A research group studying gas power for artificial limbs needs a left below-elbow arm driven by carbon dioxide, for fitting experiments with its own volunteers. They have short stumps and tire quickly with cable-pulled hooks. Gas must close the hand's grip and turn the wrist; the wearer bends the elbow.

If gas or current fails, the wrist must stay put and the grip must hold, yet a helper must be able to prise the hand open. The wearer must be able to dose the grip. A load must not run away with the wrist. Experimenters want to watch and reach the works while the arm is worn.

The stump is 60 mm across at its end, 78 mm below the elbow axis. An existing upper-arm cuff has two bars, outer faces 68.4 mm apart, with M5 bolts entered from outside. Its harness supplies gas at 0.67 MPa through a 2 mm bore hose, and 6 V through two reversing switches and a 3.8 mm four-core cable with an angled M5 plug (IEC 61076-2-105).

The group's instrument workshop builds the arm: two machinists, and no single tool above €1,500.

| Target | Value |
|---|---|
| Yearly volume | 20 |
| Elbow axis to end of hand | 320 to 345 mm |
| Across the wrist | 65 mm at most |
| Mass, without cuff and harness | 750 g |
| Load hooked on the fingers | 0.7 kg |
| Downward press at the fingers | 20 N |
| Pinch; opening | 20 N; 40 mm |
| Prising open without gas | 75 N at most |
| Wrist turn; unloaded speed | 180°; 150°/s |
| Elbow bend | 115° |
| 100 g of gas | 300 half turns and 300 grips |
| Electrical power | 6 W |
| Surroundings | 0 to 40 °C; 750 mm fall |
| Parts and outside work | €2,500 |

---

I start with what the wrist must hold. A 0.7 kg load hooked on the fingers hangs about 50 mm off the wrist's axis, so with the forearm level it twists the wrist with 0.7 × 9.81 × 0.050 = 0.34 N m. A pinch of 20 N, 53 mm from the thumb's pivot, needs 1.06 N m there. The 20 N press at the fingers bends the wrist and loads its bearings.

**Turning the wrist inside a shirt cuff**

A cylinder with a rack across the wrist is the obvious drive. Round a hollow shaft the pinion is about 16 mm across, so a half turn takes 25 mm of stroke. Rack, stroke and two pistons then need about 66 mm, and a 65 mm wrist leaves 60 mm inside its walls. I choose a vane that turns the hand directly. Its chamber is 38 mm across and 12 mm high, with a 16 mm hub: 0.67 × 12 × (38² − 16²) / 8 = 1194 N mm. Seals take perhaps 30%, which leaves 0.84 N m against the load's 0.34. There is no gearbox to buy, which suits the cost aim.

Vane and fixed divider carry the same moulded nitrile frame, so one small mould serves both. Each frame is stretched over a core milled on its blade and clamped by a steel plate. The gas pushes on the divider with 0.67 × 11 × 12 = 88 N, so dowels hold it at both ends.

Speed is harder. Throttled gas is a spring: the load asks for 0.19 MPa, a quarter of the absolute pressure, so at mid-turn the hand could sink some 20° before the gas carried it. I therefore feed the vane freely and let oil set the speed. An acetal cup on the shaft shears silicone oil of 100 000 cSt in gaps of 0.15 mm. Its outer wall alone gives 2π × 97 Pa s × 2.62 rad/s × (0.0171 m)³ × 0.01275 m / 0.00015 m = 0.68 N m at 150°/s. The other faces add about as much, but oil this thick thins when sheared. I count on 0.85 N m, to be tested on the first wrist.

Trapped gas would also let a stopped hand sag, so the wrist gets a mechanical lock: a hardened wheel of 22 teeth and two sprung pawls, one against each direction. Eleven steps make 180°, so it locks at both ends too. Each pawl is its own release piston, 8 mm across, with 34 N of gas against at most 11.5 N of spring. The flank acts on a lever of about 8 mm, so motor and load can press a tooth on it with (0.84 + 0.34) / 0.008 = 148 N. With friction of 0.15 at the flank and again in the bore, a straight flank under that force would need 2 × 0.15 × 148 = 44 N to pull free, and only 22 N is left. Leaning the flank 11° cuts that to about 16 N, which leaves little for the drag of the pawl's seal. The pawls stay in up to about 0.3 MPa, where the vane already gives 0.37 N m after friction, so the load should be carried before the lock lets go, though with little in hand.

The shaft is 303 steel and runs in a 6902 and a 6801 bearing, 21 mm apart. A 20 N press at the fingers acts 140 mm below the lower one and puts 20 × 140 / 21 = 133 N on the upper, whose static rating is about 1 kN. A 4 mm pin in the shaft meets an edge of the end plate at both ends of the travel. The housings are turned from 6061; the one that holds the chamber is anodised, because the seal lips rub there.

**A thumb on gas, fingers that stay still**

Moving fingers would need four more linkages, and the mass limit has no room for them. The fingers are rigid hooks and only the thumb moves. A second vane at its pivot would be a lump beside the palm; a cylinder lies inside the palm. With a 16.5 mm bore and a 3.95 mm rod, gas on the rod side gives 0.67 × 201.6 = 135 N. Return spring and seals leave about 95 N when closed, and the crank's effective arm there is 12.2 mm: 1.16 N m, or 22 N at the pad. A 14 mm stroke swings the thumb 60°. A 0.2 mm orifice at the cylinder makes the grip build slowly enough to dose.

Cylinder and crank hang on a 5 mm aluminium frame and come out whole through a hatch in the back of the hand. Hand, cover and thumb are printed in PA12.

**Valves, lines and the shell**

The wrist needs two feed-and-vent channels, the thumb a fill and a vent. A sliding spool would need lapping and would still leak between moves. I use 2 mm nitrile balls on countersunk seats, each held by a sprung armature and freed by a coil. Two channels make one valve, in a can 14 mm across. The coils are 6 V and 0.5 A, with diodes, so the polarity from each harness switch picks a coil; two at once draw 6 W.

Both valves stand on one drilled manifold that also closes the vane chamber, which saves most of the pipes. A shuttle ball in it sends gas to the lock from whichever side is fed, and a check ball traps the thumb's gas. The vent ball of the thumb lifts at 1.1 N / 0.95 mm² = 1.2 MPa, so a dead hand can be prised open.

The thumb's tube runs down through the hollow shaft, where it twists with the half turn. The gas hose enters at the back through an elbow sunk in a hump of the shell, so a fall does not land on the brass. The cable leaves through a strain relief bush.

For the forearm shell I weigh a laminate over a plaster form against printing. The laminate costs days of handwork for each arm and every seat must then be cut. Printed PA12 with a 2.5 mm wall brings seats, hump and holes with it. A window in front shows the works, lets spent gas out and gives access to socket and hose. The front rim is scooped out 78.5 mm below the elbow axis, so the arm can fold. Titanium straps riveted inside carry the elbow eyes on hardened sleeves, since nylon eyes would wear. In stainless steel the pair would weigh 60 g; in grade 2 titanium, which yields at 275 MPa against about 210, it weighs 35 g with a hardened steel bush pressed into each eye. Bare titanium would gall on the sleeves. The eyes' flat faces stay bare next to the sleeves' flanges and the cuff's bars. Only side loads press them there, so they are greased; their wear is to be tested.

**Putting it together**

Cradle, straps and fittings go into the shell first. The wrist unit is built and leak-tested on the bench, with each valve's lift set by shims before its can is glued on. The unit slides up into the shell and is held by four M3 screws at its foot; the cradle has three more. The hand slides on a 14 mm pilot and is held by one screw in the wrist disc. To take it off, the thumb's tube must first be pulled off its nipple under the back cover.

**What the brief gets**

- Elbow axis to end of hand: met, 333 mm.
- Wrist: met, 58 mm over the disc.
- Stump, cuff and harness: met in size. The socket is 66 mm wide at its floor, 79 mm below the elbow axis; the sleeves' ends stand 68.4 mm apart and pass M5 bolts; hose, cable and plug have their fittings.
- Mass: missed. My estimate is 830 g, 80 g over, of which the forearm and the fixed parts of the wrist drive make 450 g. Hollow fingers and thinner housings must bring it down before release; how much each can give and still stand both the fall and a stumbling wearer's push has to be worked out piece by piece.
- Hooked load: met on torque, 0.84 against 0.34 N m. The lock holds in steps of 16°, so a stopped hand may settle by up to one step. With the forearm level, the stump carries the load on the two sides of the front scoop; comfort there is to be tested.
- Press: met, 133 N on the upper bearing against about 1 kN. At 50 mm off the axis it also twists the wrist with 1.0 N m, which the closed lock must hold: its flank's tan 11° = 0.19 stays below the 0.30 of friction. The wearer must not lean his weight on the hand: about 150 N at the fingers reaches that bearing's rating. He will do it all the same when he stumbles or rises from a chair, so wrist and hand must take that push without giving way, which may cost mass. That need is missed: the load has to be worked out from the volunteers' weight and proved on one arm before any of them wears it. The model has none of these changes yet: it still has solid fingers and the thicker housings, and a wrist and hand not yet sized for that push.
- Pinch: to be tested. I calculate 22 N, and the seals' drag could use up that margin; the cylinder's bore must then grow.
- Opening: met, about 48 mm at the pad. The faces are not parallel when open, so the hand pinches thin things and hooks handles, but takes no bottle.
- Prising open: met by calculation, about 60 N at worst if the thumb is pulled slowly, for its gas must leave by the 0.2 mm orifice.
- Wrist turn: met, 180°. Speed, restraint of a helping load, and release of the lock under load: to be tested on the first wrist. The vane's 0.84 N m barely matches the oil's 0.85 N m at 150°/s, and oil thickens in the cold, so near 0 °C the speed is missed: oil and gaps must be worked out anew. The pawl seal's drag, about 0.3 × 50 − 8 = 7 N, uses up the 22 − 16 = 6 N left for it, so a larger lock wheel must lower the force on the flank.
- Elbow: met by the joint, which swings through 130°. How the front rim meets the flesh of the upper arm is to be tested on each wearer.
- Gas: 300 × (5.6 + 2.8) cm³ at 14.6 g/l is 37 g. As much again for dead space still leaves a quarter of the bottle; to be tested.
- Power: met, 6 W. The coils are rated for 25% duty.
- Holding without gas or current, and dosing the grip: provided for, to be tested. The valves are my largest risk. Warm and on a low battery, I estimate 1.3 N from a lower coil where the thumb's vent needs 1.2 N, so one valve goes on the bench first. If the coil is too weak, the vent gets a softer spring, which must still beat 0.64 N of gas.
- Seeing and reaching the works: met by the window for the valves and the outside of the wrist drive. Vane and damper are hidden in housings that open only with the unit out of the shell; whether that will do must be asked of the group. The thumb's cylinder shows only with the hand's back cover off.
- 0 to 40 °C and the 750 mm fall: to be tested.
- Cost: not costed; parts and outside work must be priced against the €2,500 before release. Printed shells, the direct vane, the shared seal mould and the single manifold serve it.
- Volume and tooling: twenty a year needs little more than that small mould and some drilling jigs. That the mould stays under €1,500 isn't shown; it needs a quote first.

design.py (build123d, millimetres) builds the pieces and their assembly, and ends with product, the parts list, where each made piece names the folder of its shop programs. Its other words: bodies: what moves as one, the first standing still; joins: how the copies of a body hold; joints: a tree, each at 0 in the pose drawn; after: joints that move first; holds_by: the pair that keeps a setting, or hand, or load; flexible: thin and springy; stops: copies that meet at the end of a range; loops: pins that close a linkage; springs: their two ends; cables: drawn only; order: each copy with the way it comes from, and how far; show: about six seconds of the product at work; stands: false if it is held, hung or bolted down; mounted: what a wall, door or bench holds; set: formed after fitting; part_of: the larger machine; yearly: how many are made in a year; spec: the ratings, loads, sizes and flows of such a product; turn: leaves its place by turning; drives: what moves each axis; tools: tool points with their payload; tolerances: datums, sizes and fits that matter, by piece. Part 1 of 4:

FILE: design.py
"""Left below-elbow prosthesis driven by carbon dioxide: vane wrist rotator with a gas-released lock and an oil damper, two twin solenoid valves and a gas thumb."""
import functools
import math
from collections import defaultdict

from build123d import *


# Bearings round the arm are degrees from the palm side toward the thumb. Profiles are lists of (radius, height).
UP = (Align.CENTER, Align.CENTER, Align.MIN)
DOWN = (Align.CENTER, Align.CENTER, Align.MAX)
GAS_MPA = 0.67  # working pressure
LEAD = 0.4  # lead-in chamfer
PITCH = {2: 0.4, 2.5: 0.45, 3: 0.5, 4: 0.7, 5: 0.8}  # ISO 261 coarse threads
GLAND_W, GLAND_DEEP = 1.3, 0.8  # groove for an O-ring of 1 mm cord, 20% squeeze
PRESS = 0.02  # a pin's seat is that much under size, a bearing's half of it
CLEAR_HOLE = 2.7  # for M2.5 screws
CSK_HEAD = 2.24  # ISO 10642 head over thread diameter

# ---- Forearm: heights from the shell's lower edge
WRIST_Z = 150  # that edge above the thumb tip
TWIST = 8  # the socket and the manifold stand turned against the window
SHELL_WALL = 2.5
SHELL_SKIN = [(27.5, 0), (29.3, 31), (31.4, 59), (34.1, 87), (36.8, 114), (38.9, 142), (39.4, 162), (38.1, 184)]
SHELL_BORE, SHELL_SEAT = 50.3, 10
RIM = [(0, 104.5), (13, 106.3), (25, 110.6), (37, 118), (48, 128.6), (58, 141), (66, 154), (73, 167), (81, 177.5), (90, 180.2), (99, 178), (107, 171), (117, 164.5), (130, 159), (146, 155), (162, 153.4), (180, 153)]  # (bearing, height), front to back
RIM_ROUND = 1.1  # inside and outside
WINDOW = [(-56, 90.5), (-43, 91), (-24, 91.5), (-9, 92.4), (-2, 93.4), (7, 93.5), (13, 92.7), (20, 93.2), (32, 92.8), (47, 90.4), (60, 86), (67, 80.5), (69, 73), (65, 65), (55, 60.5), (52, 55.5), (56, 49), (64, 41), (71, 33), (73, 25), (67, 21), (54, 20), (45, 18.6), (32, 17.8), (18, 15.7), (10, 13.5), (-4, 12.2), (-20, 13.2), (-31, 13.6), (-45, 16.7), (-61, 20.3), (-75, 26), (-78, 35), (-63, 40.3), (-51, 43.5), (-42, 46.6), (-39, 52), (-42, 58.6), (-50, 63), (-67, 66.7), (-80, 72.5), (-80, 81.5), (-68, 87.5)]
STITCH_D, STITCH_PITCH = 1.6, 4.4  # holes for the leather rim
STITCH_FRONT, STITCH_BACK = (29, 5), (21, 11.5)  # (count, distance from the rim); the rear row runs behind the band
BAYONET = [(33, 7.2), (43, 7.4), (50, -1)]  # the slot's centre line
BAYONET_W = 3.2
PINHOLE_BEARING, PINHOLE_Z, PINHOLE_D = -70, 49, 1
FOOT_SCREWS, FOOT_SCREW_Z = [11, 101, 191, 281], 5
CRADLE_SCREWS, CRADLE_SCREW_Z = [TWIST - 62, TWIST + 62, TWIST + 180], 54.5
SHELL_SCREW_L, CRADLE_SCREW_L, SHELL_SCREW_HEAD = 6, 5, 6.5  # the cradle's screws end 1.1 short of its bore

EYE_Z, EYES_APART, EYE_D, EYE_R, ELBOW_SWING = 183, 71, 7, 7, 130
EYE_SLEEVE, EYE_BOLT, EYE_PLAY = 6.96, 5.3, 0.05  # the cuff's M5 bolts clamp these sleeves on its bars, which lie inside the straps
EYE_FLANGE, EYE_FLANGE_T, EYE_SPOT = 10, 0.8, 11  # the bolt's head bears on the flange, in a spot face of the shell's ear
EYE_BUSH = 8.5  # a hardened bush pressed into each eye, for the strap's titanium would gall on the sleeve
STRAP_T, STRAP_BEND_R, STRAP_K, STRAP_BEND = 2.5, 5, 0.38, 21.5  # titanium wants a wider bend than steel
STRAP_HALF = [(EYE_R, 0), (8.6, -21.5), (20.5, -77.5), (9, -77.5), (2.4, -41)]  # flat, from the eye; the legs' ends
STRAP_CREASE = [(5.4, -46), (9.6, -27)]
STRAP_TOE_R, STRAP_CROTCH_R = 4.5, 2.3
RIVET_TOP, RIVET_LEG = (0, -33), (13.2, -71.5)
RIVET_D, RIVET_HOLE, RIVET_HEAD, RIVET_RISE, RIVET_WALL = 4, 4.1, 7, 1.5, 2
RIVET_CLINCH, RIVET_BORE, RIVET_BORE_DEEP, RIVET_DIMPLE = 5.8, 2.8, 2, 1.8  # the hollow end is rolled flush into a countersink of the strap

BAND_Z, BAND_H, BAND_R, LINING_T = 131.3, 13, 36.5, 1
BAND_SPAN = 61  # each way from the back
PAD_Z, PAD_R, PAD_LEAN = 107, 33.9, 5.4
PAD_LOBE_R, PAD_LOBE_X, PAD_WAIST_R, PAD_BELOW = 10, 8, 5, 2.4  # its lower edge
STUD_X, STUD_Y, STUD_D, STUD_HOLE, STUD_HEAD, STUD_RISE, STUD_GRIP = 7.5, 3.4, 2, 2.1, 3.5, 0.7, 3
FLOOR_Z, FLOOR_RIM, FLOOR_T, FLOOR_DISH, FLOOR_GLUE = 104, 3, 1.6, 0.8, 0.3  # the end of the stump's socket, which keeps sweat off the works
LEDGE_W, LEDGE_T = 1.8, 0.8  # the floor stands on this ledge of the shell, clear of the cable plug's lift

CRADLE_Z, CRADLE_H, CRADLE_BORE = 40.5, 32, 49.6
CRADLE_R, CRADLE_MOUTH_R, CRADLE_SEAT = (27.5, 30.1), 26.3, 21.5
SCOOP_Y, SCOOP_FLOOR, SCOOP_ANGLE, SCOOP_R, SCOOP_REACH = -11, 11.5, 57, 8, 38
GRUB_BEARING, GRUB_Z = 46, 8.7

BRACKET_BEARING, BRACKET_FACE, BRACKET_Z = 64, 31.3, 83.5
BRACKET_T, BRACKET_W, BRACKET_H, BRACKET_BEND_R, BRACKET_K = 2, 9, 11, 2, 0.38
BRACKET_SCREW_Z, BRACKET_SCREW_L, SOCKET_REACH = 6, 5, 12.2
KEY_W, KEY_H, KEY_HIGH, KEY_PLAY = 1.5, 5, 1.2, 0.1  # a rib of the shell round the bracket's end keeps it from turning
SOCKET_THREAD, SOCKET_PITCH, SOCKET_HOLE, SOCKET_HEX, SOCKET_HEX_H = 5, 0.5, 5.1, 6.5, 1.8  # M5 round connector, 4 poles, IEC 61076-2-105
SOCKET_H, SOCKET_MOUTH, SOCKET_MATED, SOCKET_TAIL, SOCKET_PIN_R, SOCKET_LEAD_R = 6.3, 3.6, 3, 1.5, 0.9, 1.3
SOCKET_LEAD_ASIDE = 22.5  # degrees to either side of a pole, which takes one lead from each coil of a valve
SHRINK_D, SHRINK_L = 5.8, 5.5  # sleeve over the soldered leads
JACK_D, JACK_RING_H, JACK_H, JACK_BOOT_D, JACK_BOOT_L, JACK_BOOT_Z = 6.8, 4.5, 8.7, 4.4, 8, 6.2  # angled cable plug; its upper end
CORD_D, CORD_BEARING, CORD_Z, CORD_SEAT = 3.8, 149, 95.5, 34.4  # the cable's way out
GRIP_HOLE, GRIP_FLATS, GRIP_PANEL, GRIP_HEAD, GRIP_HEAD_T, GRIP_L = 8, 7.3, 1.6, 11, 4.8, 12  # its strain relief bush
HOSE_D, UNION_BEARING, UNION_Z, UNION_SEAT, UNION_PANEL, UNION_NUT_T = 3, 191, 82, 33.4, 2.5, 2.5  # the gas's way in
UNION_LEAN, UNION_HEAD, UNION_TAIL_Z, FERRULE_D, FERRULE_END = 6, 5, 2.7, 4, 10.5  # the union is an elbow, which leads the hose up along the arm
GUARD_W, GUARD_ENDS, GUARD_H, GUARD_TAPER, GUARD_ROUND = 13, (-2, 11), 6.5, 30, 1.5  # the elbow lies sunk in this hump of the shell
GUARD_WAY, GUARD_WAY_END, GUARD_EYE, HOSE_TAIL = 7.4, 12, 3.4, 45  # its channel keeps the elbow from turning, and its eye takes a sideways pull on the hose

# ---- Wrist housing, shaft and lock; their insides
PLATE_D, PLATE_T, PLATE_BORE = 54.5, 3, 21
PLATE_SCREWS = [(sx * 20, sy * 9) for sx in (1, -1) for sy in (1, -1)]
WRIST_SWING, STOP_R, STOP_D, STOP_L, STOP_PLAY = 180, 14, 4, 10, 0.3  # from palm up, as drawn, to palm down
HOUSING_D, HOUSING_H, SPIGOT_H, SPIGOT_FIT, SPIGOT_NECK = 49.9, 20, 7, 2.8, 23.6
LOW_BEARING = dict(bore=15, outer=28, width=7, ring=19.2)  # 6902: pressed on the shaft, a sliding fit in the carrier
TOP_BEARING = dict(bore=12, outer=21, width=5, ring=14.9)  # 6801: pressed in the housing, a sliding fit on the shaft
BEARING_SHOULDER, BEARING_SLIDE = 1.5, 0.01
LAND_D, LAND_END, SEAL_BORE, SEAL_Z, SPIGOT_SEAL_Z = 13, 20.5, 13.2, 19.3, 1.15  # the shaft steps down, so that no bearing rubs over a seal land
POCKET_R, POCKET_W, POCKET_TOP, POCKETS = 21.2, 4.2, 17.5, [(163, 14), (208, 3), (263, 4)]  # (bearing, half span), each with a twin opposite
BODY_SCREWS, BODY_SCREW_SEAT = [(sx * 15.2, sy * 14) for sx in (1, -1) for sy in (1, -1)], 4
ACCESS_D = 5

# The damper sets the wrist's speed, with or against a load. A cup on the shaft shears silicone oil of 100 000 cSt against housing and carrier: 0.85 N m at 150 degrees a second
DAMPER_BORE, DAMPER_ROOF, DAMPER_GAP, CUP_RIM_Z, BLEED_BEARING, BLEED_Z = 34.4, 17.9, 0.15, 5, 191, 16
CARRIER_FLANGE, CARRIER_SPIGOT, CARRIER_SEAL_Z, CARRIER_PLAY, CARRIER_D, CARRIER_H, CARRIER_RELIEF = 1.5, 4.6, 3.1, 0.02, 30.4, 13.4, 3
OIL_LAND_D, OIL_SEAL_BORE, OIL_SEAL_Z = 14.8, 15, 11.7
DRIVE_D, DRIVE_FLATS, DRIVE_PLAY, DRIVE_R = 14.3, 13.1, 0.1, 1.6  # the cup floats on six flats of the shaft, which the oil's O-ring passes freely
CUSHIONS, CUSHION_R, CUSHION_D, CUSHION_DEEP = 6, 11.5, 4, 1.4  # blind holes under the cup keep air, which gives way when oil and acetal grow warm

NECK_D, NECK_T, NECK_Z, COLLAR_D = 35.5, 2.7, -6, 17.5
PILOT_BORE, PILOT_D, PILOT_L, PILOT_ROOT = 14, 13.98, 14.3, 0.5  # the hand slides on this pilot, and the stop pin clocks it
DIMPLE_D, DIMPLE_DRAW = 3, 0.2  # the dimple lies that much above the hand screw, whose point so draws the disc against the neck
CLIP_Z, CLIP_GROOVE, CLIP_SLOT, CLIP_T = HOUSING_H + SPIGOT_H - NECK_Z, 11.5, 1.1, 1  # DIN 471 12 x 1
SQUARE, SQUARE_PLAY, SQUARE_Z, SQUARE_L = 8, 0.06, CLIP_Z + 2, 20
STUB_BORE, STUB_D, SHAFT_H, SHAFT_WAY, SHAFT_WAY_LOW, SHAFT_WAY_DEEP = 6.3, 6, 67.5, 3.5, 8, 42
STUB_GLAND_W, STUB_GLAND_DEEP = 2, 1.2  # the stub runs free of its bore: an O-ring of 1.5 mm cord, squeezed 20%, follows the spigots' play

LOCK_BORE, LOCK_DEEP = 25, 14.6
WHEEL_R, WHEEL_T, WHEEL_TEETH, WHEEL_ROOT, WHEEL_FILLET = 12, 5, 22, 10.7, 0.8
LOCK_STEP = 360 / WHEEL_TEETH
PAWL_BEARING = 3 * LOCK_STEP  # of the tooth gap that a pawl's corner lies in
RELEASE = 11  # the blocking flank leans that far: it still locks itself, but the gas can lift a pawl against the motor's torque and a load
GAP_HALF = RELEASE + 90 - PAWL_BEARING
PAWL_BORE, PAWL_D, PAWL_L, PAWL_CONE, PAWL_NOSE, PAWL_LIFT, PAWL_Z = 8, 7.97, 8, 2.3, 0.5, 2, 11.2
PAWL_TIP_R = PAWL_D / 2 - PAWL_CONE * math.tan(math.radians(RELEASE))
PAWL_X = WHEEL_ROOT * math.sin(math.radians(PAWL_BEARING)) + 0.02
PAWL_Y = -WHEEL_ROOT * math.cos(math.radians(PAWL_BEARING)) - PAWL_TIP_R - 0.02
PAWL_SEAL_Z, PAWL_GLAND_D, PAWL_POCKET, PAWL_POCKET_DEEP = 4.3, PAWL_BORE - 2 * GLAND_DEEP, 4.7, 6
# Spring and seal keep a pawl in the teeth up to 0.3 MPa; by then the vane, which has the same pressure, holds the rated load.
PAWL_SPRING = dict(wire=0.55, outer=4.5, active_coils=7, free_length=12.2, fitted_length=PAWL_POCKET_DEEP + PAWL_LIFT)  # 8 to 11.5 N against 34 N of gas

BODY_Z, DRUM_D, BODY_H = HOUSING_H, 49.5, 33
BLOCK_W, BLOCK_T, BLOCK_H, WAIST_D, WAIST_H = 36, 33, 16, 41, 4
NOTCH_X, NOTCH_Z = 16, 6.4
CAP_R, CAP_LIP_X, CAP_LIP_Y, CAP_BACK, CAP_H, CAP_CORNER = 24.7, 13, -18.2, 16.2, 13.4, 1.6
CAP_SCREW_Y, CAP_SCREW_SEAT, CAP_POCKET, VENT_D, VENT_ASIDE = 10, 2.6, 8.2, 1, 1.4
CAP_PIN_X, CAP_PIN_Y, CAP_PIN_D, CAP_PIN_L, CAP_PIN_Z, CAP_PIN_HOLE, CAP_PIN_PUNCH = 20.3, -9, 3, 24, 8.6, 3.02, 1.5  # a steel pin from the drum stands in each cap right behind the pawl, and takes its thrust
BANJO_X, BANJO_Z, BANJO_LEAN, BANJO_PAD, BANJO_PAD_T = 3.5, 4.1, 31, 7, 0.5
BANJO_D, BANJO_T, BANJO_HEX, BANJO_HEAD, BANJO_TAIL, BANJO_TAIL_D, BANJO_TAIL_Z, BANJO_SCREWED = 8, 4.2, 6.5, 1.7, 11, 2.8, 2.7, 4
BANJO_SEAL_D, BANJO_SEAL_T = 6, 0.5
BANJO_GRIP = BANJO_T + 2 * BANJO_SEAL_T

# ---- Vane motor
CHAMBER_D, CHAMBER_H, CHAMBER_Z, HUB_D, SHAFT_HOLE = 38, 12, 18, 16, 11
VANE_GAP, VANE_R, VANE_T, VANE_ROOT_R = 0.1, 18.8, 4.5, 1.6
CORE_T, CORE_R, SEAL_W = 3.6, 0.5, 2.8  # a seal is stretched round a core of the blade, which leaves it that width to every wall
SEAL_T, SEAL_SQUEEZE, SEAL_STRETCH = 4, 0.35, 0.1  # the clamp plate, screwed down on the core, squeezes its heel by 10%; the lips stand 0.35 proud of the walls
SEAL_LIP = [(-2.1, SEAL_T / 2), (-1.4, 1.3), (SEAL_SQUEEZE, 1.65), (SEAL_SQUEEZE, 1.15), (-1, 0.15)]  # (out from the wall, from the seal's middle); one lip leans toward each side's gas
CLAMP_T, CLAMP_MARGIN, CLAMP_HOLE, VANE_SCREW_L = 1.5, 0.6, 3.2, 6
HUB_FLAT = math.sqrt(HUB_D**2 - CORE_T**2) / 2  # the hub is flat across the vane's seal
SEAL_MID, SEAL_SPAN = (CHAMBER_D / 2 + HUB_FLAT) / 2, CHAMBER_D / 2 - HUB_FLAT
RING_CORD, RING_GROOVE, RING_DEEP = 1.5, 1.8, 1.25  # square rings in closed grooves bear on the hub's ends right out to its rim, so that no gas creeps round the vane's seal
VANE_ANGLE = 270  # of its seal, anticlockwise from +x; the divider's lies along the manifold's +x
DIVIDER_R, DIVIDER_HUB_R, DIVIDER_T, DIVIDER_TAIL = 18.85, 8.2, 7.5, 5.5
DOWELS, DOWEL_D, DOWEL_L, DOWEL_SEAT = [(15.4, -4), (10.2, -4.8)], 2, 5, 2.6
FOOT_DOWEL = (13.4, -4.8)  # it stands in the chamber's floor, so that the gas cannot tip the divider onto the hub

# ---- Manifold and valves: heights from the manifold's top face; the passages and the valves' insides
LID_T, LID_SPIGOT, LID_BORE, LID_PLAY, LID_SEAL_Z = 9, 3, 39, 0.05, 1.5  # the spigot's face seats on the chamber's rim
LID_Z = BODY_Z + BODY_H + LID_T
LID_SCREW_R, LID_SCREW_BEARINGS, STUB_SEAL_Z = 21.5, (0, 90, 180, 300), -8  # one screw out of step: the manifold fits one way only
VALVE_X, VALVE_Y, VALVE_PITCH, VALVE_TURNS = -0.6, 6.5, 17.5, (0, 128)
FEED_BEARING, FEED_Z, INLET_AT = 12, -4.5, 0.33  # the inlet lies that far along the feed drilling
STEP_AT, STEP_D = 20, 1.5  # long drillings go on narrower from that depth
B_PORT, B_WAY_Z, WAY_D, OUTLET_D, VENT_DEEP = (12.6, -9.2), -6.8, 1.2, 1, 0.6
THUMB_JET_D = 0.2  # in the cylinder's nipple: the thumb closes in 0.3 s and the grip builds up in 0.7 s more; vented, it eases off in 1.2 s and opens in 1 s
SHUTTLE_Z, SHUTTLE_FROM, SHUTTLE_ROOM, SHUTTLE_TAP, SHUTTLE_ASIDE, SEAT_BORE = -3.4, 2.4, 4.3, 2.55, 2.2, 0.8
CHECK_Z, CHECK_STEP, CHECK_WAY, CHECK_PAST, CHECK_LIFT, CHECK_TAP, CHECK_ASIDE, CHECK_STEM = -6, 6, 2.5, 0.9, 0.6, 5.6, 1.6, 1.6
PLUG_L, PLUG_SUNK = 3, 1
BALL_PLUG, BALL_PLUG_SHANK, BALL_PLUG_KEY, BALL_PLUG_KEY_DEEP = 4, 3, 2, 1.6  # both ball plugs are screwed home on the cone of their tapping drill
TUBE_D, TUBE_HOLE, TUBE_R, TUBE_BEARING = 1.6, 1.8, 21.8, -12

# Each valve has two channels. A sprung armature holds a ball on the inlet; when its coil lifts it, the gas throws the ball onto the exhaust seat.
BALL_D, BALL_ROOM, BALL_LIFT, BALL_DENT, TIP_D = 2, 2.3, 0.2, 0.1, 0.7
INLET_WAY, INLET_SEAT, EXHAUST_SEAT = 0.8, 1.1, 1
CHANNELS_APART, OUTLET_Y = 3.3, 2.8
BALL_Z = math.sqrt(BALL_D**2 - INLET_SEAT**2) / 2
BALL_ROOF = round(BALL_Z + BALL_LIFT + math.sqrt(BALL_D**2 - EXHAUST_SEAT**2) / 2, 2)
GASKET_T, GASKET_DEEP, GASKET_WINDOW, GASKET_RIM, GASKET_ROUND, GASKET_PLAY = 0.8, 0.65, 2.3, 1.5, 1.5, 0.15
BASE_R, BASE_T, EAR_R, EAR_Y, EAR_HOLE, VALVE_SCREW_L, EXHAUST_W, EXHAUST_Z = 8, 3, 3, 9.5, 2.2, 6, 1.5, 2.2
CAN_D, CAN_BORE, CAN_PLAY, CAN_TOP, CAN_ROUND, CAN_GAP, LEAD_SLOT, LEAD_BEARINGS = 14, 12, 0.04, 0.8, 0.6, 0.2, 2.2, (115, -115)
COIL_D, COIL_BORE, COIL_H = 11.8, 7.7, 6.3
SHIM_D, SHIM_BORE, SHIM_T = 11, 8, 0.3  # one under each pole, picked in steps of 0.05 for a lift of 0.38 to 0.43; the ball needs 0.3, and the coil pulls in from 0.5
COLLAR_BORE, COLLAR_H, POLE_T, POLE_STUB, POLE_PLAY, STEM_D, STEM_HOLE = 7.9, 2.15, 0.8, 1.8, 0.05, 1.2, 2.3  # the stem is thin, so that little of the lower coil's flux passes its gap by
ARMATURE_D, ARMATURE_LIFT, ARMATURE_CLEAR, ARMATURE_POCKET, ARMATURE_POCKET_DEEP = 7.6, 0.4, 0.6, 3.4, 4
VALVE_STAGE = COLLAR_H + COIL_H + SHIM_T + POLE_T  # from the lower solenoid to the upper
VALVE_SPRING = dict(wire=0.25, outer=3.2, active_coils=4, free_length=7.8, fitted_length=ARMATURE_POCKET_DEEP + ARMATURE_LIFT)  # 1.1 N against 0.64 N of gas; the lower coil pulls 1.8 N, the upper 2.1
INLET = dict(thread=5, screwed=3, flats=7, hex_h=3.5, tail=2.5, tail_h=7, way=1.5)
NIPPLE = dict(thread=3, screwed=2.5, flats=4.5, hex_h=1.5, tail=1.4, tail_h=3, way=0.8)
UNION_THREAD_L = 6

# ---- Hand: heights from the thumb tip; all depths and the inside
DISC_D, DISC_T, DISC_FLOOR, CUFF_BORE, CUFF_L, DISC_RECESS = 58, 6, 8, 48, 12, 41
DISC_BOSS_D, DISC_BOSS_L = 19, 14.5
KNURL_COUNT, KNURL_ROWS, KNURL_ROW, KNURL_W, KNURL_H, KNURL_DEEP = 150, 5, 0.85, 1, 1.4, 0.25  # the diamond knurl of the disc's rim
DISC_POCKET_R, DISC_POCKET_W, DISC_POCKET_HALF, DISC_POCKET_Z, DISC_SLOT, DISC_SLOT_L = 15, 10, 80, -4.5, 4.04, 1
DISC_Z = WRIST_Z + NECK_Z
CUFF_Z = DISC_Z - DISC_T
HAND_SCREW_BEARING, HAND_SCREW_Z, HAND_SCREW, HAND_SCREW_SUNK, HAND_SCREW_THREAD, HAND_SCREW_SHANK, HAND_SCREW_TIP = -20, -3.3, 3, 0.8, 5, 2.3, 0.8
CUFF_SCREWS, CUFF_SCREW_Z, CUFF_R = [-77, 103, 193], 129.5, 26.9
CUFF_PIN_BEARING, CUFF_PIN_Z, CUFF_PIN_L = 5, 134, 6
HAND_WALL = 3
CUFF = [(165, 27), (152, 27), (141, 27), (131, CUFF_R), (123, 27.2)]  # (height, radius)
PALM = [  # (height, outline): ten points across the palm toward the thumb, and ten back across the back of the hand
    (114, [(-29.5, -4), (-27, -12), (-21.5, -18.5), (-13.5, -23), (-5, -25.5), (4, -26), (13, -25), (22, -21), (28.5, -14.5), (32.5, -5.5), (32, 3.5), (28, 11.5), (22, 18.5), (14, 23.5), (5, 26), (-4, 26), (-12.5, 23.5), (-20, 19), (-26, 12), (-29, 4)]),
    (101, [(-35.5, -3), (-32.5, -12), (-25.5, -18), (-16, -19), (-7, -20), (3, -23.5), (14, -25.5), (25, -24), (35, -18.5), (42, -8), (40.5, 2), (34.5, 10.5), (26, 17), (17, 21.5), (7, 24), (-3, 24), (-13, 22.5), (-22, 19), (-30, 13.5), (-34.5, 5)]),
    (87, [(-39, 0), (-34.5, -9), (-25.5, -13), (-15, -12), (-5, -13.5), (5, -19), (15, -23.5), (26, -25), (39, -22), (49.5, -12), (48, -1), (41, 8), (32, 15.5), (21, 20.5), (10, 23), (-2, 23), (-13, 22), (-23, 19.5), (-32, 16), (-38, 9)]),
    (74, [(-39.5, 1.5), (-32, -6), (-22, -7), (-12, -6), (-2, -7), (8, -11.5), (17, -17.5), (26, -21.5), (39, -23), (51.5, -17), (52, -2), (43, 6), (34, 14), (22, 20), (11, 22), (-1, 22), (-11, 21.5), (-21, 20), (-31, 17.5), (-39, 11)]),
]
# The next four outlines are corners of the net that the skin is drawn over.
WEB = (59, [(-41.5, -1), (-30, -3), (-20, -2.5), (-10, -2), (0, -2), (10, -3), (18, -5), (24, -10), (27, -24), (56, -24), (56, 7), (37, 3), (37.5, 16), (22, 20.5), (12, 21.5), (0, 22), (-10, 21.5), (-20, 20), (-29, 19), (-41.5, 15)])
LOBE = (46, [(38, -21), (56, -22), (56, 4), (40, 0)])
KNUCKLES = (48, [(-41.5, -1), (-25, -1), (-21.5, -0.5), (-4.5, 0), (-1.5, 0), (15.5, 0), (19, 0.5), (37.5, 2.5), (37.5, 19), (19, 20), (15.5, 20.5), (-1.5, 20.5), (-4.5, 20), (-21.5, 18.5), (-25, 17.5), (-41.5, 15.5)])
ROOM_FLOOR = (58, [(-36, 3), (-29, 1), (-20, 1), (-10, 1.5), (0, 1.5), (8, 0.5), (14, -1), (20, -2.5), (24, -2.5), (26, 0), (26, 4), (26, 8), (25, 13), (20, 16.5), (11, 17.5), (0, 18), (-10, 17.5), (-20, 16), (-29, 14.5), (-36, 11)])
FINGERS = [  # (x, y, z, width) from root to tip: little, ring, middle and index finger
    [(-33, 6.5, 39, 15.2), (-32.4, 3, 28, 15.2), (-31, -4.5, 21.5, 15.5), (-29.4, -14, 20, 15.2), (-28.2, -24, 22, 14.8), (-27.6, -30, 24.3, 14)],
    [(-12.8, 8.5, 37, 16.3), (-12.3, 5, 26, 16.5), (-10.7, -5, 16.5, 17.5), (-8.3, -18, 15, 17), (-5.3, -31, 19.5, 16), (-3.6, -38, 25, 14.8)],
    [(7.2, 9.5, 37, 16.5), (8, 6, 25, 17), (10.3, -4, 13.5, 18), (13, -18, 11, 18), (15, -32, 15, 16.5), (16, -40, 21, 15)],
    [(28.4, 9.5, 38, 17.7), (29.8, 6.5, 27, 17.5), (33, -2, 16, 18), (35.7, -13, 12, 17.5), (37.6, -26, 13, 16), (39.9, -35, 15.5, 14.5)],
]
THUMB = [(84, 34, 47, -9, 16), (74, 30, 51.5, -9, 19), (66, 28, 55.2, -9, 21), (58, 30.5, 56.6, -9.7, 21), (49, 36.5, 58.6, -11.5, 19.5), (40, 40.8, 60.3, -14, 18.5), (31, 42, 60.8, -16.5, 18.5), (22, 43, 60, -18.5, 17), (13, 45, 58, -20, 15), (6, 46.1, 56.4, -21.5, 12), (-0.2, 49.3, 55.3, -22, 7)]  # (height, x from, x to, y, depth)
LOBE_RIM, LOBE_R, LOBE_END, THUMB_GAP = [(24, 59.5), (35, 60.1)], 7.4, 52, 0.4  # the rim runs on round the pivot
LOBE_PLAN = [(22, -30), (29.5, -8), (36, 3), (42, 8), (70, 8), (70, -30)]
KNUCKLE_R, KNUCKLE_H, KNUCKLE_FORK = 9, 11, 1.5
SLOT_ROOF, SLOT_FLOOR, SLOT_SIDES, LOBE_BOSS_R, BARREL_ROOM = 7, 9, (-5, 18.3), 12, 0.8
THUMB_PAD_AT, THUMB_PAD_TILT, THUMB_PAD_LEAN, THUMB_PAD_L, THUMB_PAD_W, THUMB_PAD_T = (44.2, -19, 18), 10, 11, 24, 8, 1.5  # flat rubber inlay on the gripping face
COVER_OUTLINE = [(-20, 118), (-26.5, 102), (-26.5, 70), (10, 70), (40, 55), (70, 55), (70, 118)]  # it takes in the back of the thumb's lobe, so that the linkage comes out whole
COVER_ROUND, COVER_SEAT, COVER_PLAY, COVER_SOLID_Z, COVER_SCREW_ROOM = 5, 15, 0.25, 65, 0.4
COVER_SCREWS = [((-20.5, 19.3, 98), 180), ((-1, 21.3, 75.5), 270)]  # (head, way from its lug to the wall)
BOSS_D, LUG_L, LUG_T, INSERT_L, COVER_INSERT_D = 8, 8, 6, 4, 3.5

PIVOT_X, PIVOT_Z, LINK_Y = 45.5, 66.6, -8  # the thumb's linkage lies in the plane y = LINK_Y
THUMB_SWING, CRANK_R, CRANK_DROOP = 60, 14, 4
PIVOT_BORE, PIVOT_D, PIVOT_HEAD, PIVOT_HEAD_H, PIVOT_DOME, PIVOT_SLOT, PIVOT_SLOT_DEEP = 4, 3.97, 7, 2.4, 0.9, 1, 1.4
PIVOT_SEAT, PIVOT_SHANK, PIVOT_THREAD_L, PIVOT_RELIEF, PIVOT_NUT_ROOM = -20.5, 21.5, 3, (2.2, 0.8), 8.5
FRAME_T, FORK_SLOT, FORK_W, FORK_DEEP, SLOT_W = 5, 5.3, 11.8, 6.5, 13.7
BUSH_OD, BUSH_L, BUSH_FLANGE, BUSH_T = 5.5, 4, 9.5, 0.75
CRANK_HUB_R, CRANK_EYE_R, CRANK_FILLET = 5.5, 3.2, 3.2
TANG_L, TANG_T, TANG_ROOT, TANG_PLAY = 23, 7, 10, 0.15
TANG_SCREW_AT, TANG_SCREW_Y, TANG_SCREW_L = (2, -16), -2.2, 10
PIN_D, PIN_L, PIN_HOLE = 3, 12, 3.05
FRAME_ENDS, FRAME_BAR, FRAME_SCREW_X, FRAME_LUG_R, FRAME_EYE_R, FRAME_ARM, FRAME_FILLET = (-15, 15.5), 12, (12, -12), 3.6, 4.8, (11.5, 17.5), 3.2
FRAME_NOTCH_W, FRAME_NOTCH_DEEP = 16.4, 7.1  # for the disc's boss
RAM_LEAN, RAM_L = 33, 61  # the cylinder's lean, and its length from pin to pin with the thumb closed
RAM_BORE, BARREL_D, BARREL_COLLAR, BARREL_COLLAR_L, BARREL_CHAMFER, BARREL_FLAT = 16.5, 18.5, 21, 9, 2.4, 8.9
RAM_THREAD, RAM_PITCH, RAM_THREAD_L, RAM_TAP_DEEP = 18, 1, 5.5, 8
CLEVIS_D, CLEVIS_TOP, CLEVIS_ROOT, CLEVIS_SLOT_END, RAM_CAP_END = 12, 4, 5, 4.2, 6.5  # from the rear pin
SPRING_POCKET, SPRING_SEAT, PISTON_AT, PISTON_L, PISTON_D, PISTON_POCKET = 12.3, 7, 21, 6, 16.45, 2
PISTON_GLAND_W, PISTON_GLAND_D = 2, 13.95  # 15% squeeze: at its longest the spring gives 1.6 times the seals' drag
ROD_BORE, ROD_D, ROD_THREAD_L, ROD_EYE_L, ROD_EYE_W, ROD_GALLERY, ROD_GALLERY_L, NOSE_L, PORT_AT = 4, 3.95, 6, 11, 6, 6, 3.5, 7.5, 2.8
THUMB_SPRING = dict(wire=1.1, outer=12, active_coils=9, free_length=42.5, fitted_length=PISTON_AT + PISTON_POCKET - SPRING_SEAT)
WIRE_D = 0.9


# ---- Places
def polar(r, bearing, z=0):
    return Vector(r * math.sin(math.radians(bearing)), -r * math.cos(math.radians(bearing)), z)


def radial(r, bearing, z):
    """A plane whose z points away from the arm's axis and whose y points up."""
    return Plane(polar(r, bearing, z), polar(1, bearing + 90), polar(1, bearing))


def turned_by(point, angle):
    return Vector(point).rotate(Axis.Z, angle)


def shell_r(z):
    (r0, z0), (r1, z1) = next(pair for pair in zip(SHELL_SKIN, SHELL_SKIN[1:]) if z <= pair[1][1])
    return r0 + (r1 - r0) * (z - z0) / (z1 - z0)


def crank_pin(opened=0):
    return PIVOT + turned_by((-CRANK_R, 0), CRANK_DROOP + opened)


PIVOT = Vector(PIVOT_X, PIVOT_Z)
RAM_WAY = polar(1, RAM_LEAN)
REAR_PIN = crank_pin() - RAM_WAY * RAM_L
STROKE = (crank_pin(THUMB_SWING) - REAR_PIN).length - RAM_L
RAM_FLOOR = round(PISTON_AT + PISTON_L + STROKE, 2)  # the piston meets it when the thumb is fully open
LID_SCREWS = [polar(LID_SCREW_R, bearing) for bearing in LID_SCREW_BEARINGS]


def linkage(y=LINK_Y):
    """The plane of the thumb's linkage, seen from the palm side."""
    return Plane.XZ.offset(-y)


def along_ram(down, aside=0):
    return REAR_PIN + RAM_WAY * down + turned_by(RAM_WAY, 90) * aside


# ---- Features that many pieces share
def section(profile):
    """The half section of a turned piece."""
    with BuildSketch(Plane.XZ) as half:
        with BuildLine():
            Polyline(*profile, close=True)
        make_face()
    return half.sketch


def groove(mouth, root, z, width=GLAND_W):
    """The profile points of a groove round height z, going up."""
    return [(mouth / 2, z - width / 2), (root / 2, z - width / 2), (root / 2, z + width / 2), (mouth / 2, z + width / 2)]


def hole(at, along, d, depth, **more):
    return dict(at=tuple(Vector(at)), along=tuple(Vector(along).normalized()), d=d, depth=depth, **more)


def tapped(at, along, size, deep, depth=None, **more):
    """A hole tapped that deep, and drilled two pitches deeper unless its depth is given."""
    return hole(at, along, round(size - PITCH[size], 2), depth or deep + 2 * PITCH[size], tap=size, tap_depth=deep, **more)


def drill(holes):
    """Cuts holes into the part that is being built: drill points of 118 degrees unless the floor is flat, threads at their major diameter."""
    for h in holes:
        r, wide = h["d"] / 2, h.get("tap", h.get("ream", h["d"])) / 2
        deep, sink = h.get("tap_depth", h["depth"] - 0.5 * ("ream" in h)), h.get("countersink", 2 * wide) / 2
        wall = [(sink, -1), (sink, 0), (wide, sink - wide), (wide, deep), (r, deep), (r, h["depth"])]
        shape = Solid.revolve(section([(0, -1), *dict.fromkeys(wall), (0, h["depth"] + 0.6 * r * ("flat" not in h))]).face(), 360, Axis.Z)
        add(Plane(h["at"], z_dir=h["along"]) * shape.clean(), mode=Mode.SUBTRACT)


def sink(seat, size, head, depth, room=0.2):
    """A countersunk clearance hole under a plane, open for a few millimetres above it."""
    r = (size + room) / 2
    return seat * Solid.revolve(section([(0, 8), (head / 2, 8), (head / 2, 0), (r, r - head / 2), (r, -depth), (0, -depth)]).face(), 360, Axis.Z)


# ---- Forearm shell and what is fixed in it
def rim_points():
    return [(TWIST + b, z) for b, z in RIM[:-1]] + [(TWIST - b, z) for b, z in RIM[:0:-1]]


def radial_cut(points):
    """The face that cuts square through the shell's wall along a closed line of (bearing, height)."""
    steps = list(range(len(points) + 1))
    lines = [Edge.make_spline([polar(shell_r(z) + out, b, z) for b, z in points], periodic=True, parameters=steps) for out in (-8, 5)]
    return Face.make_surface_from_curves(*lines)


def stitches():
    """Evenly spaced planes below the front scoop and the rear rim."""
    for middle, (count, margin), rows in ((0, STITCH_FRONT, RIM[:8]), (180, STITCH_BACK, RIM[:10:-1])):
        half = [(math.radians(b - middle) * shell_r(z), z) for b, z in rows]
        line = Edge.make_spline(sorted({(s * x, z) for x, z in half for s in (1, -1)}))
        steps = [line.position_at(k / 40) + turned_by(line.tangent_at(k / 40), -90) * margin for k in range(41)]
        row = Edge.make_spline(steps)
        for k in range(count):
            p = row.position_at(0.5 + (k - count // 2) * STITCH_PITCH / row.length)
            yield radial(shell_r(p.Y), TWIST + middle + math.degrees(p.X / shell_r(p.Y)), p.Y)


def strap_flat(margin=0):
    with BuildSketch() as flat:
        with BuildLine():
            Polyline(*[(-x, y) for x, y in STRAP_HALF], *STRAP_HALF[::-1])
            ThreePointArc((EYE_R, 0), (0, EYE_R), (-EYE_R, 0))
        make_face()
        corners = flat.vertices().group_by(Axis.Y)
        fillet(corners[0], STRAP_TOE_R)
        fillet(corners[1], STRAP_CROTCH_R)
        if margin:
            offset(amount=margin)
    return flat.sketch


def strap_fold(side, turn=1):
    """For one leg: the frame of its bend line (y toward the leg), the bend allowance, and where the flat lies after that share of the bend."""
    a, b = [Vector(side * x, y) for x, y in STRAP_CREASE][::-side]
    line = Plane(a, b - a, (0, 0, 1)).location
    allowance = math.radians(STRAP_BEND) * (STRAP_BEND_R + STRAP_K * STRAP_T)
    axis = line * Pos(0, -allowance / 2, STRAP_T + STRAP_BEND_R)
    return line, allowance, axis * Rot(STRAP_BEND * turn, 0, 0) * Pos(0, -allowance * turn, 0) * axis.inverse()


def strap_blank(margin=0):
    flat = strap_flat(margin).face()
    with BuildPart() as strap:
        stem = flat
        for side in (1, -1):
            line, allowance, bent = strap_fold(side)
            stem = max((stem - line * Pos(0, 20 - allowance / 2) * Face.make_rect(90, 40)).faces(), key=lambda f: f.area)
            leg = max((flat & line * Pos(0, 20 + allowance / 2) * Face.make_rect(120, 40)).faces(), key=lambda f: f.area)
            add(bent * Solid.extrude(leg, (0, 0, STRAP_T)))
            cuts = [max((flat & line * Edge.make_line((-30, allowance * (k - 0.5)), (30, allowance * (k - 0.5)))).edges(), key=lambda e: e.length) for k in (0, 0.5, 1)]
            add(Solid.make_loft([strap_fold(side, k)[2] * Face.extrude(e, (0, 0, STRAP_T)).outer_wire() for k, e in zip((0, 0.5, 1), cuts)]))
        add(Solid.extrude(stem, (0, 0, STRAP_T)))
    return strap.part


STRAP_PLACES = [Plane(polar((EYES_APART + STRAP_T) / 2, TWIST + b, EYE_Z), polar(1, TWIST + b - 90), polar(-1, TWIST + b)).location for b in (90, 270)]
RIVET_PLACES = [Pos(*RIVET_TOP), *[strap_fold(side)[2] * Pos(side * RIVET_LEG[0], RIVET_LEG[1]) for side in (1, -1)]]
STRAP_HOLES = [hole((0, 0, STRAP_T), (0, 0, -1), EYE_BUSH - 0.2, STRAP_T + 2, ream=EYE_BUSH - PRESS),
               *[hole((at * Pos(0, 0, STRAP_T)).position, -Plane(at).z_dir, RIVET_HOLE, STRAP_T + 1, countersink=RIVET_CLINCH) for at in RIVET_PLACES]]


def make_side_strap():
    with BuildPart() as strap:
        add(strap_blank())
        drill(STRAP_HOLES)
    return strap.part


SLEEVE_L = STRAP_T + 2 * EYE_PLAY
SLEEVE_OUTSIDE = [(EYE_FLANGE / 2, -EYE_FLANGE_T), (EYE_FLANGE / 2, 0), (EYE_SLEEVE / 2, 0), (EYE_SLEEVE / 2, SLEEVE_L - 0.3), (EYE_SLEEVE / 2 - 0.3, SLEEVE_L)]


def make_elbow_sleeve():
    with BuildPart() as sleeve:
        revolve(section([(EYE_BOLT / 2, -EYE_FLANGE_T), *SLEEVE_OUTSIDE, (EYE_BOLT / 2, SLEEVE_L)]))
    return sleeve.part


def make_eye_bush():
    """Flush with both faces of the strap; its chamfered end goes in first, from inside."""
    with BuildPart() as bush:
        revolve(section([(EYE_D / 2, 0), (EYE_BUSH / 2 - 0.2, 0), (EYE_BUSH / 2, 0.2), (EYE_BUSH / 2, STRAP_T), (EYE_D / 2, STRAP_T)]))
    return bush.part


def make_socket_floor():
    """Dished for the stump's end; its rim stands on the shell's ledge, with room for glue all round."""
    top, foot = [shell_r(z) - SHELL_WALL - FLOOR_GLUE for z in (FLOOR_Z, FLOOR_Z - FLOOR_RIM)]
    with BuildPart() as floor:
        with BuildSketch(Plane.XZ):
            with BuildLine():
                Polyline((top, 0), (foot, -FLOOR_RIM), (foot - FLOOR_T, -FLOOR_RIM), (foot - FLOOR_T, -FLOOR_T - 0.2))
                TangentArc((0, -FLOOR_DISH), (top, 0), tangent=(1, 0))
                TangentArc((0, -FLOOR_DISH - FLOOR_T), (foot - FLOOR_T, -FLOOR_T - 0.2), tangent=(1, 0))
                Line((0, -FLOOR_DISH), (0, -FLOOR_DISH - FLOOR_T))
            make_face()
        revolve()
    return floor.part


def make_rim_band():
    """Lies round +y, from z = 0 up."""
    with BuildPart() as band:
        with BuildSketch(Plane(x_dir=polar(1, 180 - BAND_SPAN), origin=(0, 0, 0), z_dir=polar(1, 90 - BAND_SPAN))):
            with Locations((BAND_R, 0)):
                Rectangle(LINING_T, BAND_H, align=(Align.MAX, Align.MIN))
        revolve(revolution_arc=2 * BAND_SPAN)
    return band.part


def pad_outline():
    with BuildSketch() as outline:
        with Locations((PAD_LOBE_X, 0), (-PAD_LOBE_X, 0)):
            Circle(PAD_LOBE_R)
        offset(amount=PAD_WAIST_R)
        offset(amount=-PAD_WAIST_R)
        split(bisect_by=Plane.XZ.offset(PAD_BELOW), keep=Keep.BOTTOM)
    return outline.sketch


def make_stump_pad():
    """Its back touches the origin, and it curls toward +z."""
    back = Face.extrude(Edge.make_three_point_arc((-PAD_R, -PAD_R, PAD_R), (0, -PAD_R, 0), (PAD_R, -PAD_R, PAD_R)), (0, 2 * PAD_R, 0))
    face = (back & Solid.extrude(Pos(0, 0, -1) * pad_outline().face(), (0, 0, PAD_R))).face()
    with BuildPart() as pad:
        thicken(face, LINING_T, normal_override=(0, 0, 1))
        with Locations(STUD_PLACE):
            Cylinder(STUD_HOLE / 2, 4 * LINING_T, mode=Mode.SUBTRACT)
    return pad.part


BAND_PLACE = Location((0, 0, BAND_Z), TWIST)
PAD_PLACE = Pos(0, PAD_R, PAD_Z) * Rot(90 - PAD_LEAN, 0, 0)
STUD_PLACE = Pos(0, STUD_Y, PAD_R) * Rot(0, -math.degrees(STUD_X / PAD_R), 0) * Pos(0, 0, LINING_T - PAD_R)
BRACKET_PLACE = Plane(polar(BRACKET_FACE, BRACKET_BEARING, BRACKET_Z), polar(1, BRACKET_BEARING), (0, 0, 1)).location
SHELL_SCREW_SEATS, CRADLE_SCREW_SEATS = [[radial(shell_r(z) - 0.1, b, z) for b in bearings] for bearings, z in ((FOOT_SCREWS, FOOT_SCREW_Z), (CRADLE_SCREWS, CRADLE_SCREW_Z))]
BRACKET_SCREW_SEAT = radial(shell_r(BRACKET_Z + BRACKET_SCREW_Z) - 0.1, BRACKET_BEARING, BRACKET_Z + BRACKET_SCREW_Z)
GRIP_PLACE, UNION_PLACE = radial(CORD_SEAT, CORD_BEARING, CORD_Z).location, radial(UNION_SEAT, UNION_BEARING, UNION_Z).location * Rot(UNION_LEAN, 0, 0)
UNION_TAIL = Pos(0, 0, UNION_TAIL_Z) * Rot(-90, 0, 0)  # the hose leaves along its z


def union_guard():
    """Its foot lies inside the shell's wall."""
    foot, high = -2 * SHELL_WALL, GUARD_H + 2 * SHELL_WALL
    with BuildPart() as guard:
        with BuildSketch(Plane.XY.offset(foot)):
            SlotArc(Edge.make_line(*[(0, y) for y in GUARD_ENDS]), GUARD_W + 2 * high * math.tan(math.radians(GUARD_TAPER)))
        extrude(amount=high, dir=(0, 0, 1), taper=GUARD_TAPER)
        fillet(guard.faces().sort_by(Axis.Z)[-1].edges(), GUARD_ROUND)
    return guard.part

def make_forearm_shell():
    guard = UNION_PLACE * union_guard()
    cone = [(r, CRADLE_Z + z) for r, z in zip(CRADLE_R, (0, CRADLE_H))]
    socket = [cone[1], *[(r - SHELL_WALL, z) for r, z in SHELL_SKIN if z > cone[1][1]]]
    skin, hollow = [Solid.make_loft([Wire([Edge.make_three_point_arc(*[polar(r, TWIST + b + k, z) for k in (-45, 0, 45)]) for b in range(0, 360, 90)]) for r, z in rows]) for rows in (SHELL_SKIN, socket)]
    ledge_z = FLOOR_Z - FLOOR_RIM
    wall = shell_r(ledge_z) - SHELL_WALL
    with BuildPart() as shell:
        add([skin, guard])
        add(hollow, mode=Mode.SUBTRACT)
        revolve(section([(0, 0), (SHELL_BORE / 2 + LEAD, 0), (SHELL_BORE / 2, LEAD), (SHELL_BORE / 2, SHELL_SEAT), *cone, (0, cone[1][1])]), mode=Mode.SUBTRACT)
        for outline in (rim_points(), WINDOW):
            add(max(shell.solid().split(radial_cut(outline), Keep.ALL), key=lambda s: s.volume), mode=Mode.REPLACE)
        rim = [e for e in shell.edges() if e.bounding_box().min.Z > RIM[0][1] - 1]
        fillet([e for e in rim if len({math.hypot(v.X, v.Y) > shell_r(v.Z) - 1 for v in e.vertices()}) == 1], RIM_ROUND)
        revolve(section([(wall + LEAD, ledge_z), (wall - LEDGE_W, ledge_z), (wall - LEDGE_W, ledge_z - LEDGE_T), (wall + LEAD, ledge_z - LEDGE_T - LEDGE_W - LEAD)]))
        for a, b in zip(BAYONET, BAYONET[1:]):
            middle, across = (a[0] + b[0]) / 2, shell_r(0) * math.sin(math.radians(b[0] - a[0]) / 2)
            with BuildSketch(radial(shell_r(0), middle, 0)):
                SlotArc(Edge.make_line((-across, a[1]), (across, b[1])), BAYONET_W)
            extrude(amount=4, both=True, mode=Mode.SUBTRACT)
        with Locations(*[p.location for p in stitches()]):
            Cylinder(STITCH_D / 2, 4 * SHELL_WALL, mode=Mode.SUBTRACT)
        for place in STRAP_PLACES:  # shallow seats for straps and rivet heads
            add(place * strap_blank(0.8), mode=Mode.SUBTRACT)
            with Locations(place):
                Cylinder(EYE_SPOT / 2, 2 * SHELL_WALL, align=DOWN, mode=Mode.SUBTRACT)
            with Locations(*[place * rivet for rivet in RIVET_PLACES]):
                Cylinder(RIVET_HOLE / 2, 4 * SHELL_WALL, mode=Mode.SUBTRACT)
                with Locations((0, 0, -RIVET_WALL)):
                    Cylinder(RIVET_HEAD / 2 + 0.1, SHELL_WALL, align=DOWN, mode=Mode.SUBTRACT)
        add([BAND_PLACE * make_rim_band(), PAD_PLACE * make_stump_pad()], mode=Mode.SUBTRACT)
        with Locations(PAD_PLACE * STUD_PLACE):
            Cylinder(STUD_HOLE / 2, 4 * SHELL_WALL, mode=Mode.SUBTRACT)
            with Locations((0, 0, -STUD_GRIP)):
                Cylinder(STUD_HEAD / 2 + 0.1, SHELL_WALL, align=DOWN, mode=Mode.SUBTRACT)
        with Locations(BRACKET_PLACE * Pos(0, 0, BRACKET_T + BRACKET_BEND_R)):  # flat pad for the bracket
            Box(1.5, BRACKET_W - 2, BRACKET_H - BRACKET_T - BRACKET_BEND_R, align=(Align.MIN, Align.CENTER, Align.MIN))
        with Locations(BRACKET_PLACE * Pos(-KEY_HIGH, 0, BRACKET_H + KEY_W)):
            Box(KEY_HIGH + 1.6, BRACKET_W + 2 * KEY_W, KEY_H, align=(Align.MIN, Align.CENTER, Align.MAX))
        with Locations(BRACKET_PLACE * Pos(0, 0, BRACKET_H + KEY_PLAY)):
            Box(3, BRACKET_W + 2 * KEY_PLAY, BRACKET_H + 1, align=(Align.MAX, Align.CENTER, Align.MAX), mode=Mode.SUBTRACT)
        with Locations(UNION_PLACE):  # flat seats for the gas union and the cable's bush
            Cylinder(GRIP_HEAD / 2, UNION_PANEL, align=DOWN)
            Cylinder(INLET["thread"] / 2 + 0.15, 4 * SHELL_WALL, mode=Mode.SUBTRACT)
            with Locations((0, GUARD_WAY_END)):
                Box(GUARD_WAY, GUARD_WAY_END + GUARD_WAY / 2, 2 * GUARD_H, align=(Align.CENTER, Align.MAX, Align.MIN), mode=Mode.SUBTRACT)
            with Locations(UNION_TAIL):
                Cylinder(GUARD_EYE / 2, GUARD_WAY_END + GUARD_W, align=UP, mode=Mode.SUBTRACT)
        with Locations(GRIP_PLACE, GRIP_PLACE * Pos(0, 0, -GRIP_PANEL - SHELL_WALL)):
            Cylinder(GRIP_HEAD / 2 + 0.3, SHELL_WALL, align=UP, mode=Mode.SUBTRACT)
        with BuildSketch(Plane(GRIP_PLACE)):
            Circle(GRIP_HOLE / 2)
            Rectangle(GRIP_HOLE, GRIP_FLATS, mode=Mode.INTERSECT)
        extrude(amount=SHELL_WALL, both=True, mode=Mode.SUBTRACT)
        with Locations(radial(shell_r(PINHOLE_Z), PINHOLE_BEARING, PINHOLE_Z).location):
            Cylinder(PINHOLE_D / 2, 3 * SHELL_WALL, mode=Mode.SUBTRACT)
        add([sink(seat, 3, SHELL_SCREW_HEAD, 4) for seat in SHELL_SCREW_SEATS + CRADLE_SCREW_SEATS], mode=Mode.SUBTRACT)
        add(sink(BRACKET_SCREW_SEAT, 2, 2 * CSK_HEAD, 4), mode=Mode.SUBTRACT)
    return shell.part


def cradle_r(z):
    return CRADLE_R[0] + (CRADLE_R[1] - CRADLE_R[0]) * z / CRADLE_H


CRADLE_OUTSIDE = [(CRADLE_R[0] - LEAD, 0), (cradle_r(LEAD), LEAD), (CRADLE_R[1], CRADLE_H)]
CRADLE_INSIDE = [(CRADLE_BORE / 2 + LEAD, 0), (CRADLE_BORE / 2, LEAD), (CRADLE_BORE / 2, CRADLE_SEAT), (CRADLE_MOUTH_R, CRADLE_H)]
CRADLE_HOLES = [tapped(polar(cradle_r(z), b, z), polar(-1, b), 3, 5.5) for b, z in [*[(b, CRADLE_SCREW_Z - CRADLE_Z) for b in CRADLE_SCREWS], (GRUB_BEARING, GRUB_Z)]]
SCOOP_FOOT = SCOOP_Y - (CRADLE_H - SCOOP_FLOOR) / math.tan(math.radians(SCOOP_ANGLE))


def scoop_outline():
    """Seen from the thumb's side."""
    with BuildSketch() as scoop:
        top = Vector(SCOOP_Y, CRADLE_H) + turned_by((SCOOP_R, 0), SCOOP_ANGLE) * 2
        Polygon(top, (-SCOOP_REACH, top.Y), (-SCOOP_REACH, SCOOP_FLOOR), (SCOOP_FOOT, SCOOP_FLOOR), align=None)
        fillet(scoop.vertices().group_by(Axis.Y)[0].sort_by(Axis.X)[-1], SCOOP_R)
    return scoop.sketch


def make_cradle():
    with BuildPart() as cradle:
        revolve(section(CRADLE_OUTSIDE + CRADLE_INSIDE[::-1]))
        extrude(Plane.YZ * scoop_outline(), DRUM_D, both=True, mode=Mode.SUBTRACT)
        drill(CRADLE_HOLES)
    return cradle.part


BRACKET_HOLES = [tapped((0, 0, BRACKET_SCREW_Z), (-1, 0, 0), 2, BRACKET_T + 1)]


def make_socket_bracket():
    with BuildPart() as bracket:
        with BuildSketch(Plane.XZ) as side:
            Polygon((0, 0), (0, BRACKET_H), (-BRACKET_T, BRACKET_H), (-BRACKET_T, BRACKET_T), (-SOCKET_REACH, BRACKET_T), (-SOCKET_REACH, 0), align=None)
            fillet(side.vertices().sort_by_distance((-BRACKET_T, BRACKET_T))[0], BRACKET_BEND_R)
            fillet(side.vertices().sort_by_distance((0, 0))[0], BRACKET_BEND_R + BRACKET_T)
        extrude(amount=BRACKET_W / 2, both=True)
        with Locations((-SOCKET_REACH, 0)):
            Cylinder(BRACKET_W / 2, BRACKET_T, align=UP)
            Hole(SOCKET_HOLE / 2)
        drill(BRACKET_HOLES)
    return bracket.part


# ---- Wrist housing, shaft and lock
def plate_outline():
    """The stop pin swings in the wider half of the bore, from one end of a straight edge to the other."""
    with BuildSketch() as flat:
        Circle(PLATE_D / 2)
        Circle(PLATE_BORE / 2, mode=Mode.SUBTRACT)
        with BuildSketch(mode=Mode.SUBTRACT):
            Circle(STOP_R + STOP_D / 2 + STOP_PLAY)
            split(bisect_by=Plane.YZ.offset(-STOP_D / 2))
        with Locations(*BODY_SCREWS):
            Circle(ACCESS_D / 2, mode=Mode.SUBTRACT)
    return flat.sketch


PLATE_HOLES = [hole(at, (0, 0, 1), CLEAR_HOLE, PLATE_T + 1, countersink=2.5 * CSK_HEAD) for at in PLATE_SCREWS]


def make_end_plate():
    with BuildPart() as plate:
        extrude(plate_outline(), PLATE_T)
        drill(PLATE_HOLES)
    return plate.part


HOUSING_TOP = HOUSING_H + SPIGOT_H
SPIGOT_D = LOCK_BORE - LID_PLAY
HOUSING_OUTSIDE = [(HOUSING_D / 2 - LEAD, CARRIER_FLANGE), (HOUSING_D / 2, CARRIER_FLANGE + LEAD), (HOUSING_D / 2, HOUSING_H - LEAD), (HOUSING_D / 2 - LEAD, HOUSING_H), (SPIGOT_D / 2, HOUSING_H),
                   *groove(SPIGOT_D, LOCK_BORE - 2 * GLAND_DEEP, HOUSING_H + SPIGOT_SEAL_Z), (SPIGOT_D / 2, HOUSING_H + SPIGOT_FIT), (SPIGOT_NECK / 2, HOUSING_H + SPIGOT_FIT + 1), (SPIGOT_NECK / 2, HOUSING_TOP)]


def bearing_seat(bearing, fit, relief, bore):
    """From the mouth inward, as far as the seal's bore."""
    r, deep = (bearing["outer"] + fit) / 2, bearing["width"]
    return [(r + 0.3, 0), (r, 0.3), (r, deep), (r - BEARING_SHOULDER, deep), (r - BEARING_SHOULDER, deep + relief), (bore / 2 + LEAD, deep + relief), (bore / 2, deep + relief + LEAD)]


DAMPER_ROOM = [(DAMPER_BORE / 2 + LEAD, CARRIER_FLANGE), (DAMPER_BORE / 2, CARRIER_FLANGE + 1.5 * LEAD), (DAMPER_BORE / 2, DAMPER_ROOF), (SEAL_BORE / 2 + LEAD / 2, DAMPER_ROOF), (SEAL_BORE / 2, DAMPER_ROOF + LEAD / 2),
               *groove(SEAL_BORE, LAND_D + 2 * GLAND_DEEP, SEAL_Z)]
TOP_SEAT = [(r, HOUSING_TOP - z) for r, z in bearing_seat(TOP_BEARING, -PRESS / 2, 1, SEAL_BORE)[::-1]]
HOUSING_PLATE_HOLES = [tapped((*at, CARRIER_FLANGE), (0, 0, 1), 2.5, 6.5) for at in PLATE_SCREWS]
HOUSING_BODY_HOLES = [hole((*at, CARRIER_FLANGE), (0, 0, 1), CLEAR_HOLE, HOUSING_H - CARRIER_FLANGE + 0.5) for at in BODY_SCREWS]
HOUSING_HEAD_HOLES = [hole((*at, CARRIER_FLANGE), (0, 0, 1), ACCESS_D, BODY_SCREW_SEAT - CARRIER_FLANGE, flat=True) for at in BODY_SCREWS]
HOUSING_SIDE_HOLES = [tapped(polar(HOUSING_D / 2, b, FOOT_SCREW_Z), polar(-1, b), 3, 4.7, 5.5) for b in FOOT_SCREWS]
BLEED_HOLE = tapped(polar(HOUSING_D / 2, BLEED_BEARING, BLEED_Z), polar(-1, BLEED_BEARING), 2.5, PLUG_SUNK + PLUG_L + 1, (HOUSING_D - DAMPER_BORE) / 2 + 0.5)  # air and spare oil leave by it as the carrier goes in


def housing_pockets():
    return [SlotArc(Edge.make_three_point_arc(*[polar(POCKET_R, turn + b + k * half) for k in (-1, 0, 1)]), POCKET_W, mode=Mode.PRIVATE) for turn in (0, 180) for b, half in POCKETS]


def make_wrist_housing():
    pockets = housing_pockets()
    with BuildPart() as housing:
        revolve(section(HOUSING_OUTSIDE + (DAMPER_ROOM + TOP_SEAT)[::-1]))
        for pocket in pockets:
            extrude(pocket, POCKET_TOP, dir=(0, 0, 1), mode=Mode.SUBTRACT)
        drill([*HOUSING_PLATE_HOLES, *HOUSING_HEAD_HOLES, *HOUSING_BODY_HOLES, *HOUSING_SIDE_HOLES, BLEED_HOLE])
    return housing.part


CARRIER_FIT = DAMPER_BORE - CARRIER_PLAY
